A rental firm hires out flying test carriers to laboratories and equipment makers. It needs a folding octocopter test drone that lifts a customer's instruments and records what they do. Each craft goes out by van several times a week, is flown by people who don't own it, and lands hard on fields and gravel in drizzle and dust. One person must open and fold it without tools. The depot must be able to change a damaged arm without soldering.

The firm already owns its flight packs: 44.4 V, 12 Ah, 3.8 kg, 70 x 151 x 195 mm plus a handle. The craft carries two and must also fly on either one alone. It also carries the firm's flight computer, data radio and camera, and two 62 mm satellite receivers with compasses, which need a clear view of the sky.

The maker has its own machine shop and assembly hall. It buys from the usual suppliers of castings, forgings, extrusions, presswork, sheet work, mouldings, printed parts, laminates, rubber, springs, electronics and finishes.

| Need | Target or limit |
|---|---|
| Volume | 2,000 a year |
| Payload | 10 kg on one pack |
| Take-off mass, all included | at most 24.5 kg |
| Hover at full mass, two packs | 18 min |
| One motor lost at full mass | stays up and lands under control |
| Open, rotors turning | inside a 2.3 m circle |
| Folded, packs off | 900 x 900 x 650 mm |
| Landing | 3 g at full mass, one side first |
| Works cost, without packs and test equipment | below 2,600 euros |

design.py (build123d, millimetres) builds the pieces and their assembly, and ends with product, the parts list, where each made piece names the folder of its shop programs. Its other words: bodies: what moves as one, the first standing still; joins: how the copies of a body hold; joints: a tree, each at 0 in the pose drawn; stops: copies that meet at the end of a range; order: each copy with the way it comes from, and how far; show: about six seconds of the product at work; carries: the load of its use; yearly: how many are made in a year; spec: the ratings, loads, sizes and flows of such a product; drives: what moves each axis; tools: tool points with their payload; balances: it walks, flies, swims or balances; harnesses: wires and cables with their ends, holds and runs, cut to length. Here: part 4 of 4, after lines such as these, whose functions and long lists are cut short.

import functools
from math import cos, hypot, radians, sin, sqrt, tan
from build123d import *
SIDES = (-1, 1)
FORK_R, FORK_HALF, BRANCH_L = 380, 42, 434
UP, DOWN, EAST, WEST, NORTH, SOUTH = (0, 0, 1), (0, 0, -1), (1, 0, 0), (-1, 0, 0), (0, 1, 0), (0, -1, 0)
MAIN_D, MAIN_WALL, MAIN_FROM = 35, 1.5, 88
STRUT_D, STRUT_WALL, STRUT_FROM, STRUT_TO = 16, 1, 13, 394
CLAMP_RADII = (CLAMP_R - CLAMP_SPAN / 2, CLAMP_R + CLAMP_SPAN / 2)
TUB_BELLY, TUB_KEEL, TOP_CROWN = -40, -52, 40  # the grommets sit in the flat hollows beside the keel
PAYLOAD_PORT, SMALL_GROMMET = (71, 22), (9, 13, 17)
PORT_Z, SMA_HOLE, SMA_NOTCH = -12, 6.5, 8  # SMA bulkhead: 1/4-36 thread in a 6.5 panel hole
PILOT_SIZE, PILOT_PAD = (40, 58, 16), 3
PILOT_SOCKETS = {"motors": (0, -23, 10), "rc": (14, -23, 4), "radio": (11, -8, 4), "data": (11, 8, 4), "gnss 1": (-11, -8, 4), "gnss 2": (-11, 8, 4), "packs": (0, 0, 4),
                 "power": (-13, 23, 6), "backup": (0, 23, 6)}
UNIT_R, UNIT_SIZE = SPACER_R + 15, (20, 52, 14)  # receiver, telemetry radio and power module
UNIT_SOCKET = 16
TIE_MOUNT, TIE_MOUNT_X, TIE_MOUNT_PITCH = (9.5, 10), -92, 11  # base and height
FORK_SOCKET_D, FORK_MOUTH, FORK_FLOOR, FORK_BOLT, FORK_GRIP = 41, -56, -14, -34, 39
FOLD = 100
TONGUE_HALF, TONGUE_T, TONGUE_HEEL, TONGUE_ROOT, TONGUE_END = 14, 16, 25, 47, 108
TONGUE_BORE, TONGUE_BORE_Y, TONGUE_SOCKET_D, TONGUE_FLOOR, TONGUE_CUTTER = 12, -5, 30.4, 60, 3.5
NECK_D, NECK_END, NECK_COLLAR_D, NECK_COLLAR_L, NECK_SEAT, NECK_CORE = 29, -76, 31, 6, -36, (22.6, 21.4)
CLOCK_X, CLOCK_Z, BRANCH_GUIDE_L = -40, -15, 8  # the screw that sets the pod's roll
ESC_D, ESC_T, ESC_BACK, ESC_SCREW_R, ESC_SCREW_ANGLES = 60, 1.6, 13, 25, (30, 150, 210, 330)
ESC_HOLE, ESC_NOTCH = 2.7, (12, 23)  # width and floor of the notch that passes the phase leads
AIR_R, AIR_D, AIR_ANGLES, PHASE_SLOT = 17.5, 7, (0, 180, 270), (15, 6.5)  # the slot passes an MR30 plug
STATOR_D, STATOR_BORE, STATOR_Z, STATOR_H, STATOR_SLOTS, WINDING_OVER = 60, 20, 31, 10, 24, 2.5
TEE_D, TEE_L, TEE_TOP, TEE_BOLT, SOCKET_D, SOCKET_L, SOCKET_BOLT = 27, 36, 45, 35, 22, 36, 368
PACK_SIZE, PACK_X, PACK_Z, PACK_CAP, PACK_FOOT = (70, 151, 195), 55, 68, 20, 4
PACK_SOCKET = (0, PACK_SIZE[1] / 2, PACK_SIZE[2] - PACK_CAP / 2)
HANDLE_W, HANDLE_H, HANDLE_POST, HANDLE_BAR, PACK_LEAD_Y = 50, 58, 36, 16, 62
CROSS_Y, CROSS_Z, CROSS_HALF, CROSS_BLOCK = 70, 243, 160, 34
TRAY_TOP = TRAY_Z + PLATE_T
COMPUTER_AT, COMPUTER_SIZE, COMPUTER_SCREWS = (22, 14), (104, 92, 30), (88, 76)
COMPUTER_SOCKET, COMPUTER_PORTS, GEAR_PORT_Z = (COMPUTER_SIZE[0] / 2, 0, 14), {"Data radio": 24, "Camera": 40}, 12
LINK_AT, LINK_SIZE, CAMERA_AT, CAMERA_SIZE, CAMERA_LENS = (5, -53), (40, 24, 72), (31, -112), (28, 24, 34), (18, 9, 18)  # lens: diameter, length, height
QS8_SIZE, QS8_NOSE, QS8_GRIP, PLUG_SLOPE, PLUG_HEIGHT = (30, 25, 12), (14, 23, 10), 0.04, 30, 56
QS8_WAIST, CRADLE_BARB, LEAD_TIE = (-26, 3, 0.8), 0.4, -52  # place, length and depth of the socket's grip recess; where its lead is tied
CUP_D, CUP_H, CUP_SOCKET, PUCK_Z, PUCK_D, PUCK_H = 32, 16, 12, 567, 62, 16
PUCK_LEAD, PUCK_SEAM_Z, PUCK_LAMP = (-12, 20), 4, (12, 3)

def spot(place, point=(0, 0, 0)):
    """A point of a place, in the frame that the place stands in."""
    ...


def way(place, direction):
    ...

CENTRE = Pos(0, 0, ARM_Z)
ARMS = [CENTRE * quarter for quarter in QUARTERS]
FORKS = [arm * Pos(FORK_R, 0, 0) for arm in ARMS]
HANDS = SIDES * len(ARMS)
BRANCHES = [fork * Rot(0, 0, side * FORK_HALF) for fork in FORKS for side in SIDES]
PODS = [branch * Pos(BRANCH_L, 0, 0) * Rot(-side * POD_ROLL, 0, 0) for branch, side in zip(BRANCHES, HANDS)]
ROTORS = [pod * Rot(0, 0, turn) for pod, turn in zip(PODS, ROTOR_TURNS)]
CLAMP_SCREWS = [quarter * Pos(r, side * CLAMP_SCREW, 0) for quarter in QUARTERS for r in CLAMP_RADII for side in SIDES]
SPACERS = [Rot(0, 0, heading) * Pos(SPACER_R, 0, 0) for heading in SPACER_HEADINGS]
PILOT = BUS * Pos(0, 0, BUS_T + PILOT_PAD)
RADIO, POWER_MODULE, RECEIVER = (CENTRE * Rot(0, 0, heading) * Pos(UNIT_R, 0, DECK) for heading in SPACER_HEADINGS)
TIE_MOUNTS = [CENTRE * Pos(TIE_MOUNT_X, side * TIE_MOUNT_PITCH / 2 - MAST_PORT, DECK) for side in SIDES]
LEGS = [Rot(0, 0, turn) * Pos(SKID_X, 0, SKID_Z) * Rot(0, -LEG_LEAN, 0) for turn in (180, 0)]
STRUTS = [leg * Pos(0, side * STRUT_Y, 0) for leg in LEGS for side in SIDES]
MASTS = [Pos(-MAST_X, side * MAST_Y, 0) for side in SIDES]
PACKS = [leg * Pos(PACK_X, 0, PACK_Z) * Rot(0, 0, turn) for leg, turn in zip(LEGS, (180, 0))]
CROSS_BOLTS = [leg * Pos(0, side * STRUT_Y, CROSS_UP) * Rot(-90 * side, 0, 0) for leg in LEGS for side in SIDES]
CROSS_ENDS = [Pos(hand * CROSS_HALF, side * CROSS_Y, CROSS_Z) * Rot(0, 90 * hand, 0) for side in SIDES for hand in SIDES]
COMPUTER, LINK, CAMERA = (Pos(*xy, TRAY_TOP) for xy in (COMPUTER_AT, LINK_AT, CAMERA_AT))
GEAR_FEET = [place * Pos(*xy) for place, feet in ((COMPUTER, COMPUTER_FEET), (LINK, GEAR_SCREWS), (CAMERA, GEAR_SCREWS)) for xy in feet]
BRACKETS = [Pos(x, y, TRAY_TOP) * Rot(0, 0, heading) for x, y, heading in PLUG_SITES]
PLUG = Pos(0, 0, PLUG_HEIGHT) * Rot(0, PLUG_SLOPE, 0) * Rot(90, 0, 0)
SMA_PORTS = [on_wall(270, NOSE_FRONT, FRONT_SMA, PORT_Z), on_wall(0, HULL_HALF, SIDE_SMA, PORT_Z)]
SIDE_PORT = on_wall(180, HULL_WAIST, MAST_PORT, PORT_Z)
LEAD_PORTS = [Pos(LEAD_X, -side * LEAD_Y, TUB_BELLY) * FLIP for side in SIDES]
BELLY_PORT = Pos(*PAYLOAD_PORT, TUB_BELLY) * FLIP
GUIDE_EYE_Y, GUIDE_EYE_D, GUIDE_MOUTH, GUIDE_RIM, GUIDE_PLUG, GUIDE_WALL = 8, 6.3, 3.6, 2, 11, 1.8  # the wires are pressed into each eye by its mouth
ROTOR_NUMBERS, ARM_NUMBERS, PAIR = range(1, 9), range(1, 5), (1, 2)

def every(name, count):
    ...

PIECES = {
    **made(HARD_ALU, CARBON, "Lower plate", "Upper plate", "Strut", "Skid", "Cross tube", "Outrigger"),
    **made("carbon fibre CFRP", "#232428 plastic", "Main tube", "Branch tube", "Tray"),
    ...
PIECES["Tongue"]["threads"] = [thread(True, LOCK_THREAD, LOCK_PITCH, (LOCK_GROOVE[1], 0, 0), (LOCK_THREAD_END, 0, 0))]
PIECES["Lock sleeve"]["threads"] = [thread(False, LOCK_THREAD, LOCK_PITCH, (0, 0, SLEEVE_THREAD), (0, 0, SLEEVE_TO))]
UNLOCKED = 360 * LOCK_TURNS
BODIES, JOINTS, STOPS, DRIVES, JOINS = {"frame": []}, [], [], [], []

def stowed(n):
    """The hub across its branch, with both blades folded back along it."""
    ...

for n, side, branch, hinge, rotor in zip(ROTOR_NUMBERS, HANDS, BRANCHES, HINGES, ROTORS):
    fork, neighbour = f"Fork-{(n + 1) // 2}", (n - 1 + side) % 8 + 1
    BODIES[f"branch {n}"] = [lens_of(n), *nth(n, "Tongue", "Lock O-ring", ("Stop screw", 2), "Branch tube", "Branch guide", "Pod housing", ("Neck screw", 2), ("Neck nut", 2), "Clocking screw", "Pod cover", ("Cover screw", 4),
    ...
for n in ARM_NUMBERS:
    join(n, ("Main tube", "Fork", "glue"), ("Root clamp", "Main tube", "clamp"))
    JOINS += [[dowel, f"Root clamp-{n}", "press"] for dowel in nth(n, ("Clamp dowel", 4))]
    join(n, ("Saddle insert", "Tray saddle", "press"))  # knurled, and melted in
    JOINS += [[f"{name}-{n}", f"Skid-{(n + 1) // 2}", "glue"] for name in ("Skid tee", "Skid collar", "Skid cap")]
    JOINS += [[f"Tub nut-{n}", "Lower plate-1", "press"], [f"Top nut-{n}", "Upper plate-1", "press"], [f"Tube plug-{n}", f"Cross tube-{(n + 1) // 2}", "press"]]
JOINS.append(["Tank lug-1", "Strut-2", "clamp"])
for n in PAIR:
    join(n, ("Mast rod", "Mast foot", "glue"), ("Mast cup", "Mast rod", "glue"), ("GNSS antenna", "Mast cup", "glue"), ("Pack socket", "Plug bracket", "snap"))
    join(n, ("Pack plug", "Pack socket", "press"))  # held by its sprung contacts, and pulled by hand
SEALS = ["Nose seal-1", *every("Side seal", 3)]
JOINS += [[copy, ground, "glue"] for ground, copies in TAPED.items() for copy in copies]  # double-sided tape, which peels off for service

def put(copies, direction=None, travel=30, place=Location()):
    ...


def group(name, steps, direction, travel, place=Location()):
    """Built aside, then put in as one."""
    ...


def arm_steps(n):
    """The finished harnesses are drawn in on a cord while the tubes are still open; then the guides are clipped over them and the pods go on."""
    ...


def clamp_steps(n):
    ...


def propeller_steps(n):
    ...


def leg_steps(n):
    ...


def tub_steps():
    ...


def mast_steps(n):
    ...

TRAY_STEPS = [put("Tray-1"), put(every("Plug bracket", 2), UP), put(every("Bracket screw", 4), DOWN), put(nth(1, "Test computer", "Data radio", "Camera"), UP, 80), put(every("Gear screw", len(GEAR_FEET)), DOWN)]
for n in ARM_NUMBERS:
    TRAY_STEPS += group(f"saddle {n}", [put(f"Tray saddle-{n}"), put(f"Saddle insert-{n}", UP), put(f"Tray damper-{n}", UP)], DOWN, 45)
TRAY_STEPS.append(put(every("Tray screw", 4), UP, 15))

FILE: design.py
ORDER = [
    put("Lower plate-1"),
    put(every("Tub nut", 4) + every("Board post", 6) + every("Spacer", len(SPACERS)) + ["Plate grommet-1"], UP),
    *(step for n in ARM_NUMBERS for step in clamp_steps(n)),
    put(every("Lower plate screw", len(CLAMP_SCREWS + SPACERS)) + every("Post nut", 6), DOWN),
    *group("tub", tub_steps(), DOWN, 90),
    put(every("Tub screw", 4), DOWN),
    put(every("Leg socket", 4), DOWN),
    put(every("Leg screw", 8), UP, 60),
    *group("board", [put("Distribution board-1"), put("Damping pad-1", UP)], UP, 60),  # its pack leads are soldered on at the bench
    put([*every("Board screw", 6), "Receiver-1", "Telemetry radio-1", "Power module-1", *every("Tie mount", 2)], UP, 60),
    put(every("Lead grommet", 2), DOWN, 15),
    put("Flight controller-1", UP, 60),
    *(step for n in ARM_NUMBERS for step in (*group(f"arm {n}", arm_steps(n), EAST, 80, ARMS[n - 1]), put(f"Locating screw-{n}", UP))),
    put(every("Outrigger", 2), WEST, 40),
    put(every("Outrigger screw", 4), DOWN, 45),
    *(step for n in PAIR for step in mast_steps(n)),
    *(step for n in PAIR for step in leg_steps(n)),
    *group("tray", TRAY_STEPS, SOUTH, 320),
    put(every("Cross tube", 2), EAST, 340),
    *(step for n, place in zip(ARM_NUMBERS, CROSS_BOLTS) for step in (put(f"Cross bolt-{n}", UP, 55, place), put(f"Cross nut-{n}", DOWN, 15, place))),
    put(every("Cross screw", 4), DOWN, 35),
    *(put(f"Pack socket-{n}", UP, 20, BRACKETS[n - 1] * PLUG) for n in PAIR),
    *(put(f"Tube plug-{n}", UP, 10, place) for n, place in zip(ARM_NUMBERS, CROSS_ENDS)),
    *group("upper plate", [put("Upper plate-1"), put(every("Top nut", 4), DOWN)], UP, 60),
    put(every("Upper plate screw", 8 + len(SPACERS)) + every("Pinch screw", 8), UP, 40),
    put(SEALS, UP),
    put("Hull top-1", UP, 60),
    put(every("Top screw", 4), UP),
    *(put(f"Rod antenna-{n}", UP, 15, SMA_PORTS[n - 1]) for n in PAIR),
    *(step for n in ROTOR_NUMBERS for step in propeller_steps(n)),
    *({"put": [f"Flight pack-{n}"], "path": [way(LEGS[n - 1], (0, 0, 38)), way(LEGS[n - 1], (120, 0, 0))]} for n in PAIR),
    *({"put": [f"Pack strap-{n}"], "in_place": "threaded"} for n in PAIR),
    *({"put": [f"Pack plug-{n}"], "path": [way(bracket * PLUG, (28, 0, 0)), (0, 0, 20), way(bracket * PLUG, (0, 0, 80))]} for n, bracket in zip(PAIR, BRACKETS)),
]


# ---------------------------------------------------------------- wiring
# Rails
#   PACK1, PACK2  44.4 V, 73 A alone, 140 A peak        each pack through its own fuse and QS8 (the main switch) to an ideal diode and a shunt on the distribution board:
#                                                       two packs share this, no pack charges the other, and an empty socket is dead
#   VBAT   44.4 V, 73 A in a loaded hover, 140 A peak   behind the diodes, either of which bears it alone
#   V1-V8  44.4 V, a 20 A blade fuse each               distribution board to the speed controllers, in silicone wire for 21 A
#   VAUX   44.4 V, 3 A fuse                             distribution board to the power module
#   +5V    5 V, 2 A                                     power module to the flight controller, which feeds receiver, radio, satellite receivers and pack link, each through a current limit
#   +5VB   5 V, 2 A                                     a converter with its own fuse on the distribution board, to the flight controller's second inlet
#   +12V   12 V, 2 A                                    power module to the test computer, which feeds data radio and camera with 5 V, each through a current limit
#   Each speed controller makes its own 12 V (gates, lamps) and 3.3 V (processor) from VBAT. As the packs take nothing back, it stops braking above 52 V.
# Drives and sensors
#   motors 1 to 8, 17 A peak   the speed controller in their pod (25 A), by "Phases n"; its supply and throttle by "Motor n"; no brakes
#   motor current and heat     a shunt under each bridge and a thermistor beside it: the controller limits both, and reports them back on the throttle wire
#   rotor angle                read from the back EMF on the phases: no encoders
#   pack currents              the shunts on the distribution board, by "Backup supply"
#   cells, pack heat, faults   the packs' protection boards, by "Pack link" to a CAN port of the flight controller
#   gyros, barometer           inside the flight controller
#   position, compass          "GNSS 1" and "GNSS 2", on its other two CAN ports
#   video, test data           "Camera lead" and "Data radio lead", to the test computer's USB ports
#   motor stop                 the pilot's stop switch, by "Receiver lead"; without throttle pulses the bridges switch off
BOARD, CONTROLLER = "Distribution board-1", "Flight controller-1"
SERIAL = (("+5V", "red", 0.6), ("TX>RX", "white", 0.01), ("RX>TX", "yellow", 0.01), ("GND", "black", 0.6))
USB = (("+5VU", "red", 0.6), ("D-", "white", 0.01), ("D+", "green", 0.01), ("GND", "black", 0.6))
CAN = (("+5V", "red", 0.15), ("CANH", "white", 0.01), ("CANL", "blue", 0.01), ("GND", "black", 0.15))


def end(copy, by, place, point, out, row, **more):
    return {"on": copy, "by": by, "at": spot(place, point), "out": way(place, out), "row": way(place, row), **more}


def pilot_socket(name):
    x, y, pins = PILOT_SOCKETS[name]
    return end(CONTROLLER, f"JST GH {pins}", PILOT, (x, y, PILOT_SIZE[2]), UP, EAST, keyed="by the colour of its marker sleeve")


def unit_socket(copy, place, y, pins):
    return end(copy, f"JST GH {pins}", place, (0, y, UNIT_SIZE[2]), UP, EAST)


def tie(copy, place, point, along):
    return {"tie": copy, "at": spot(place, point), "along": way(place, along)}


def spacer_tape(n, aside, z):
    return {"by": "tape", "on": f"Spacer-{n}", "at": spot(CENTRE * SPACERS[n - 1], (0, aside, z)), "along": way(SPACERS[n - 1], EAST)}


def power_pair(net, a, b, size, amps):
    return [["GND", f"{a}.1", f"{b}.1", f"{size} silicone black", amps], [net, f"{a}.2", f"{b}.2", f"{size} silicone red", amps]]


def pin_to_pin(a, b, size, rows):
    return [[net, f"{a}.{pin}", f"{b}.{pin}", f"{size} {colour}", amps] for pin, (net, colour, amps) in enumerate(rows, 1)]


def cores(a, b, rows):
    return {"from": a, "to": b, "cores": [[net, str(pin), str(pin), *core] for pin, (net, *core) in enumerate(rows, 1)]}


def cable(a, b, d, rows):
    return {"kind": f"{len(rows)}x0.08 twisted-pair cable, black", "d": d, **cores(a, b, rows)}


def ribbon(a, b, rows):
    return {"kind": f"ribbon {len(rows)}-way 1.0 pitch", **cores(a, b, rows)}


def motor_harness(n):
    """From the board down the main tube, past the hinge pin and along the branch into the pod."""
    k, side, branch, pod, controller = (n + 1) // 2, HANDS[n - 1], BRANCHES[n - 1], PODS[n - 1], f"Speed controller-{n}"
    fold = [*(spot(FORKS[k - 1], (x, side * GUIDE_EYE_Y, 0)) for x in (CLAMP_RADII[1] - FORK_R, FORK_MOUTH, FORK_BOLT, FORK_FLOOR)), *(spot(branch, (s, side * TONGUE_BORE_Y, 0)) for s in (TONGUE_HEEL, TONGUE_FLOOR))]
    return {
        "name": f"Motor {n}", "after": f"Hinge nut-{n}",
        "ends": {"bus": {"board": BOARD, "ref": f"J{n}", "after": f"Locating screw-{k}", "keyed": "by its length; all eight carry the same voltage"},
                 "signal": {"board": BOARD, "ref": f"J{n + 8}", "after": f"Locating screw-{k}", "keyed": "by its length and a numbered sleeve"},
                 "supply": {"board": controller, "ref": "J1", "after": f"Clocking screw-{n}", "amps": 20},  # XT30U, 20 A on AWG16
                 "throttle": {"board": controller, "ref": "J2", "after": f"Clocking screw-{n}"}},
        "holds": {"eye": {"by": f"Wire guide-{k}", "at": spot(ARMS[k - 1], (MAIN_FROM + 1, side * GUIDE_EYE_Y, 0)), "along": way(ARMS[k - 1], EAST), "after": f"Wire guide-{k}"},
                  "neck": {"by": f"Branch guide-{n}", "at": spot(pod, (NECK_SEAT - BRANCH_GUIDE_L / 2, 0, 0)), "along": way(pod, EAST), "after": f"Branch guide-{n}"}},
        "runs": [["bus", 58, "eye"], {"via": ["signal", 35, "eye"], "cover": "twisted"}, {"via": ["eye", 705, *fold, "neck"], "cover": "braid"},
                 ["neck", 70, "supply"], {"via": ["neck", 58, "throttle"], "cover": "twisted"}],
        "wires": [*power_pair(f"V{n}>VBAT", "bus", "supply", "AWG16", 17),
                  *pin_to_pin("signal", "throttle", "AWG26 silicone", ((f"M{n}>THROTTLE", "white", 0.01), ("GND>SGND", "brown", 0.01)))],
    }


def phase_harness(n):
    """The motor's own leads: through the deck, round the controller's edge and into the socket on its open face."""
    pod = PODS[n - 1]
    return {
        "name": f"Phases {n}", "after": f"@motor {n}",
        "ends": {"motor": end(f"Stator-{n}", "lead", pod, (0, AIR_R, STATOR_Z), DOWN, EAST, pitch=3.5), "bridge": {"board": f"Speed controller-{n}", "ref": "J3", "after": f"Speed controller-{n}"}},
        "runs": [["motor", 70, spot(pod, (0, ESC_NOTCH[1] + 4, ESC_BACK - ESC_T)), "bridge"]],
        "wires": pin_to_pin("motor", "bridge", "AWG18 silicone", [(f"PH{phase}", colour, 14) for phase, colour in zip("CBA", ("black", "yellow", "red"))]),
    }


PACK_LEAD_L = 265  # alike on both packs, so that either fits either leg


def pack_harnesses(n, to_plug, to_hull, **ties):
    """The pack's own lead with its plug, and the board's lead, gripped in the belly and tied behind its socket, with slack for the tray between."""
    plug, port = BRACKETS[n - 1] * PLUG, CENTRE * LEAD_PORTS[n - 1]
    return [{
        "name": f"Pack lead {n}", "after": f"Pack plug-{n}",
        "ends": {"pack": end(f"Flight pack-{n}", "lead", PACKS[n - 1], (0, PACK_LEAD_Y, PACK_SIZE[2]), UP, NORTH, pitch=7),
                 "plug": end(f"Pack socket-{n}", "QS8", plug, (QS8_SIZE[0], 0, 0), EAST, NORTH, drawn=f"Pack plug-{n}")},
        "runs": [["pack", PACK_LEAD_L, *to_plug, "plug"]],
        "wires": power_pair(f"PACK{n}", "pack", "plug", "10 mm2", 73),
    }, {
        "name": f"Inlet {n}", "after": BOARD,
        "ends": {"socket": end(f"Pack socket-{n}", "solder", plug, (-QS8_SIZE[0], 0, 0), WEST, NORTH, pitch=13, after=f"Pack socket-{n}"), "board": {"board": BOARD, "ref": f"J{16 + n}", "out": DOWN}},
        "holds": {"tie": {**tie(f"Plug bracket-{n}", plug, (LEAD_TIE, 0, 0), WEST), "after": f"Pack socket-{n}"},
                  "belly": {"by": f"Lead grommet-{n}", "at": spot(port, DOWN), "along": UP, "after": f"Lead grommet-{n}"}, **ties},
        "runs": [["socket", 20, "tie"], {"via": ["tie", *to_hull, "belly"], "cover": "braid"}, ["belly", 24, "board"]],
        "wires": power_pair(f"PACK{n}", "socket", "board", "10 mm2", 73),
    }]


def gnss_harness(n, points, lengths):
    side = SIDES[n - 1]
    return {
        "name": f"GNSS {n}", "after": f"GNSS antenna-{n}",
        "ends": {"puck": end(f"GNSS antenna-{n}", "lead", MASTS[n - 1], (*PUCK_LEAD, PUCK_Z), DOWN, EAST), "pilot": {**pilot_socket(f"gnss {n}"), "fitted_in_place": True}},
        "holds": {"tie": tie(f"Tie mount-{n}", TIE_MOUNTS[n - 1], (0, 0, TIE_MOUNT[1] + 2.2), EAST)},
        "runs": [["puck", lengths[0], *points, spot(CENTRE * SIDE_PORT, (0, side * 2.1, 0)), "tie"], ["tie", lengths[1], "pilot"]],
        "cables": [cable("puck", "pilot", 3.8, CAN)],
    }


def radio_harnesses(n, name, place, port, spacer, lengths):
    copy = f"{name}-1"
    return [{
        "name": f"{name} lead", "after": CONTROLLER,
        "ends": {"pilot": pilot_socket(port), "unit": unit_socket(copy, place, UNIT_SOCKET, 4)},
        "holds": {"tape": spacer_tape(spacer, 6, 13)},
        "runs": [["pilot", lengths[0], "tape", 31, "unit"]],
        "cables": [cable("pilot", "unit", 3.3, SERIAL)],
    }, {
        "name": f"{name} pigtail", "after": CONTROLLER,
        "ends": {"bulkhead": end(f"Antenna socket-{n}", "lead", CENTRE * SMA_PORTS[n - 1], (0, 0, -9), DOWN, EAST),
                 "unit": end(copy, "U.FL", place, (0, -UNIT_SOCKET, UNIT_SIZE[2]), UP, EAST, exit=way(place, SOUTH))},
        "runs": [["bulkhead", lengths[1], "unit"]],
        "cables": [{"kind": "coax", "d": 1.13, "from": "bulkhead", "to": "unit", "amps": 0.1}],
    }]


def gear_harness(name, place, socket_at, out, length):
    """From a unit on the tray to its port in the computer's front."""
    return {
        "name": f"{name} lead", "after": f"Gear screw-{len(GEAR_FEET)}",
        "ends": {"computer": end("Test computer-1", "JST GH 4", COMPUTER, (COMPUTER_PORTS[name], -COMPUTER_SIZE[1] / 2, GEAR_PORT_Z), SOUTH, EAST, keyed="not needed: both ports are alike"),
                 "unit": end(f"{name}-1", "JST GH 4", place, (*socket_at, GEAR_PORT_Z), out, tuple(Vector(out).cross(Vector(UP))))},
        "runs": [["computer", length, "unit"]],
        "cables": [cable("computer", "unit", 3.3, USB)],
    }


LINK_TIE, LINK_SPLICE = 100, 122  # along the rear cross tube
HARNESSES = [
    *map(motor_harness, ROTOR_NUMBERS),
    *map(phase_harness, ROTOR_NUMBERS),
    *pack_harnesses(1, [(-165, 90, 325), (-120, 150, 305), (-80, 165, 295)], [62, (-72, 32, 358)]),
    *pack_harnesses(2, [(165, 35, 320), (120, 0, 315), (85, -50, 305), (55, -78, 298)], [125, (-70, -78, 366), (-108, -86, 376), "leg", 108, (-122, -20, 352), (-90, -14, 356)],
                    leg={"by": "tape", "on": "Strut-2", "at": spot(STRUTS[1], (STRUT_D / 2 + 7, 0, STRUT_TO - SOCKET_L - 10)), "along": NORTH, "after": "Pack socket-2"}),
    gnss_harness(1, [(-160, -35, 470), (-150, -20, 425)], (218, 104)),
    gnss_harness(2, [(-156, 35, 490), (-150, -8, 428)], (240, 106)),
    *radio_harnesses(1, "Receiver", RECEIVER, "rc", 3, (70, 42)),
    *radio_harnesses(2, "Telemetry radio", RADIO, "radio", 1, (82, 70)),
    gear_harness("Data radio", LINK, (LINK_SIZE[0] / 2, 0), EAST, 29),
    gear_harness("Camera", CAMERA, (0, CAMERA_SIZE[1] / 2), NORTH, 75),
    {
        "name": "Throttle loom", "after": CONTROLLER,
        "ends": {"pilot": pilot_socket("motors"), "board": {"board": BOARD, "ref": "J19"}},
        "runs": [["pilot", 38, "board"]],
        "cables": [ribbon("pilot", "board", [*((f"M{n}", "white", 0.01) for n in ROTOR_NUMBERS), *[("GND", "black", 0.04)] * 2])],
    }, {
        "name": "Module feed", "after": CONTROLLER,
        "ends": {"board": {"board": BOARD, "ref": "J20"}, "module": end("Power module-1", "lead", POWER_MODULE, (0, 0, UNIT_SIZE[2]), UP, NORTH, pitch=3)},
        "holds": {"tape": spacer_tape(2, -6.5, 12)},
        "runs": [["board", 28, "tape", 30, "module"]],
        "wires": power_pair("VAUX", "board", "module", "AWG20", 1.5),
    }, {
        "name": "Controller supply", "after": CONTROLLER,
        "ends": {"pilot": pilot_socket("power"), "module": unit_socket("Power module-1", POWER_MODULE, UNIT_SOCKET, 6)},
        "holds": {"tape": spacer_tape(2, 6.2, 13)},
        "runs": [["pilot", 68, "tape", 31, "module"]],
        "cables": [cable("pilot", "module", 3.6, [*[("+5V", "red", 0.8)] * 2, ("VOLTS", "white", 0.01), ("GOOD", "yellow", 0.01), *[("GND", "black", 0.8)] * 2])],
    }, {
        "name": "Backup supply", "after": CONTROLLER,
        "ends": {"pilot": pilot_socket("backup"), "board": {"board": BOARD, "ref": "J21"}},
        "runs": [["pilot", 38, "board"]],
        "cables": [ribbon("pilot", "board", [*[("+5VB", "red", 0.8)] * 2, ("AMPS1", "white", 0.01), ("AMPS2", "yellow", 0.01), *[("GND", "black", 0.8)] * 2])],
    }, {
        "name": "Payload", "after": CONTROLLER,
        "ends": {"pilot": {**pilot_socket("data"), "fitted_in_place": True}, "module": {**unit_socket("Power module-1", POWER_MODULE, -UNIT_SOCKET, 4), "fitted_in_place": True},
                 "computer": end("Test computer-1", "Micro-Fit 2x4", COMPUTER, COMPUTER_SOCKET, EAST, NORTH, after="Cross screw-4")},
        "holds": {"split": {"at": spot(CENTRE, (*PAYLOAD_PORT, PORT_Z)), "along": DOWN}},
        "runs": [["pilot", 92, spot(CENTRE, (66, 18, 10)), "split"], ["module", 110, "split"], ["split", 155, spot(CENTRE * BELLY_PORT), (105, 18, 325), "computer"]],
        "cables": [cable("module", "computer", 3.3, [*[("+12V", "red", 0.6)] * 2, *[("GND", "black", 0.6)] * 2]),
                   {"kind": "3x0.08 twisted cable, black", "d": 3, "from": "pilot", "to": "computer",
                    "cores": [["TX>RX", "2", "6", "white", 0.01], ["RX>TX", "3", "7", "yellow", 0.01], ["GND", "4", "8", "black", 0.01]]}],
    }, {
        "name": "Pack link", "after": "Tube plug-4",  # a Y lead from the packs' protection boards to the flight controller
        "ends": {**{f"pack {n}": end(f"Flight pack-{n}", "M8 4", PACKS[n - 1], PACK_SOCKET, NORTH, EAST, after=f"Pack strap-{n}") for n in PAIR},
                 "y": {"by": "splice", "at": (LINK_SPLICE, CROSS_Y + 12, CROSS_Z), "along": EAST}, "pilot": {**pilot_socket("packs"), "fitted_in_place": True}},
        "holds": {**{f"tie {n}": tie("Cross tube-2", Pos(0, CROSS_Y, CROSS_Z), (side * LINK_TIE, 11, 0), EAST) for n, side in zip(PAIR, SIDES)},
                  "strut": tie("Strut-4", STRUTS[3], (-10.5, 0, 320), UP)},
        "runs": [["pack 1", 125, "tie 1", 214, (-76, 88, 236), (-20, 93, 220), (76, 88, 238), "tie 2", 22.5, "y"], ["y", 104, "pack 2"],
                 ["y", 100, "strut", 212, *(spot(CENTRE * BELLY_PORT, (0, -2.2, z)) for z in (0, TUB_BELLY - PORT_Z)), "pilot"]],
        "cables": [cable(far, "y", 3.3, CAN) for far in ("pack 1", "pack 2", "pilot")],
    },
]


def spin(turns, yaw=0):
    return {f"rotor {n}": 360 * (yaw - side * turns) for n, side in zip(ROTOR_NUMBERS, HANDS)}


PARKED = {name: angle + spin(6, 1).get(name, 0) for n in ROTOR_NUMBERS for name, angle in stowed(n).items()}
SHOW = [
    {"light": True, "seconds": 0.3},
    {"move": spin(3), "seconds": 1.4},
    {"move": spin(6, 1), "seconds": 1.3, "steady": True},
    {"move": {**PARKED, **{f"lock {n}": UNLOCKED for n in ROTOR_NUMBERS}}, "seconds": 1.2},
    {"move": {f"fold {n}": FOLD for n in ROTOR_NUMBERS[1::2]}, "seconds": 1},
    {"move": {f"fold {n}": 85 for n in ROTOR_NUMBERS[0::2]}, "seconds": 1},
]

product = {
    "name": "Octocopter test drone",
    "yearly": 2000,
    "pieces": PIECES,
    "bodies": BODIES,
    "joins": JOINS,
    "joints": JOINTS,
    "stops": STOPS,
    "drives": DRIVES,
    "tools": [{"on": "Tray-1", "at": (0, 0, TRAY_TOP), "payload_kg": 10}],
    "balances": True,
    "carries": [{"on": ["Tray-1"], "newtons": 100}],
    "harnesses": HARNESSES,
    "order": ORDER,
    "show": SHOW,
    "spec": {
        "grams": 18250,
        "volts": 44.4,
        "watts": 3250,
        "run_hours": 0.3,
        "loads": [{"on": f"Hub-{n}", "newtons": 50, "way": way(rotor, UP)} for n, rotor in zip(ROTOR_NUMBERS, ROTORS)],
    },
}
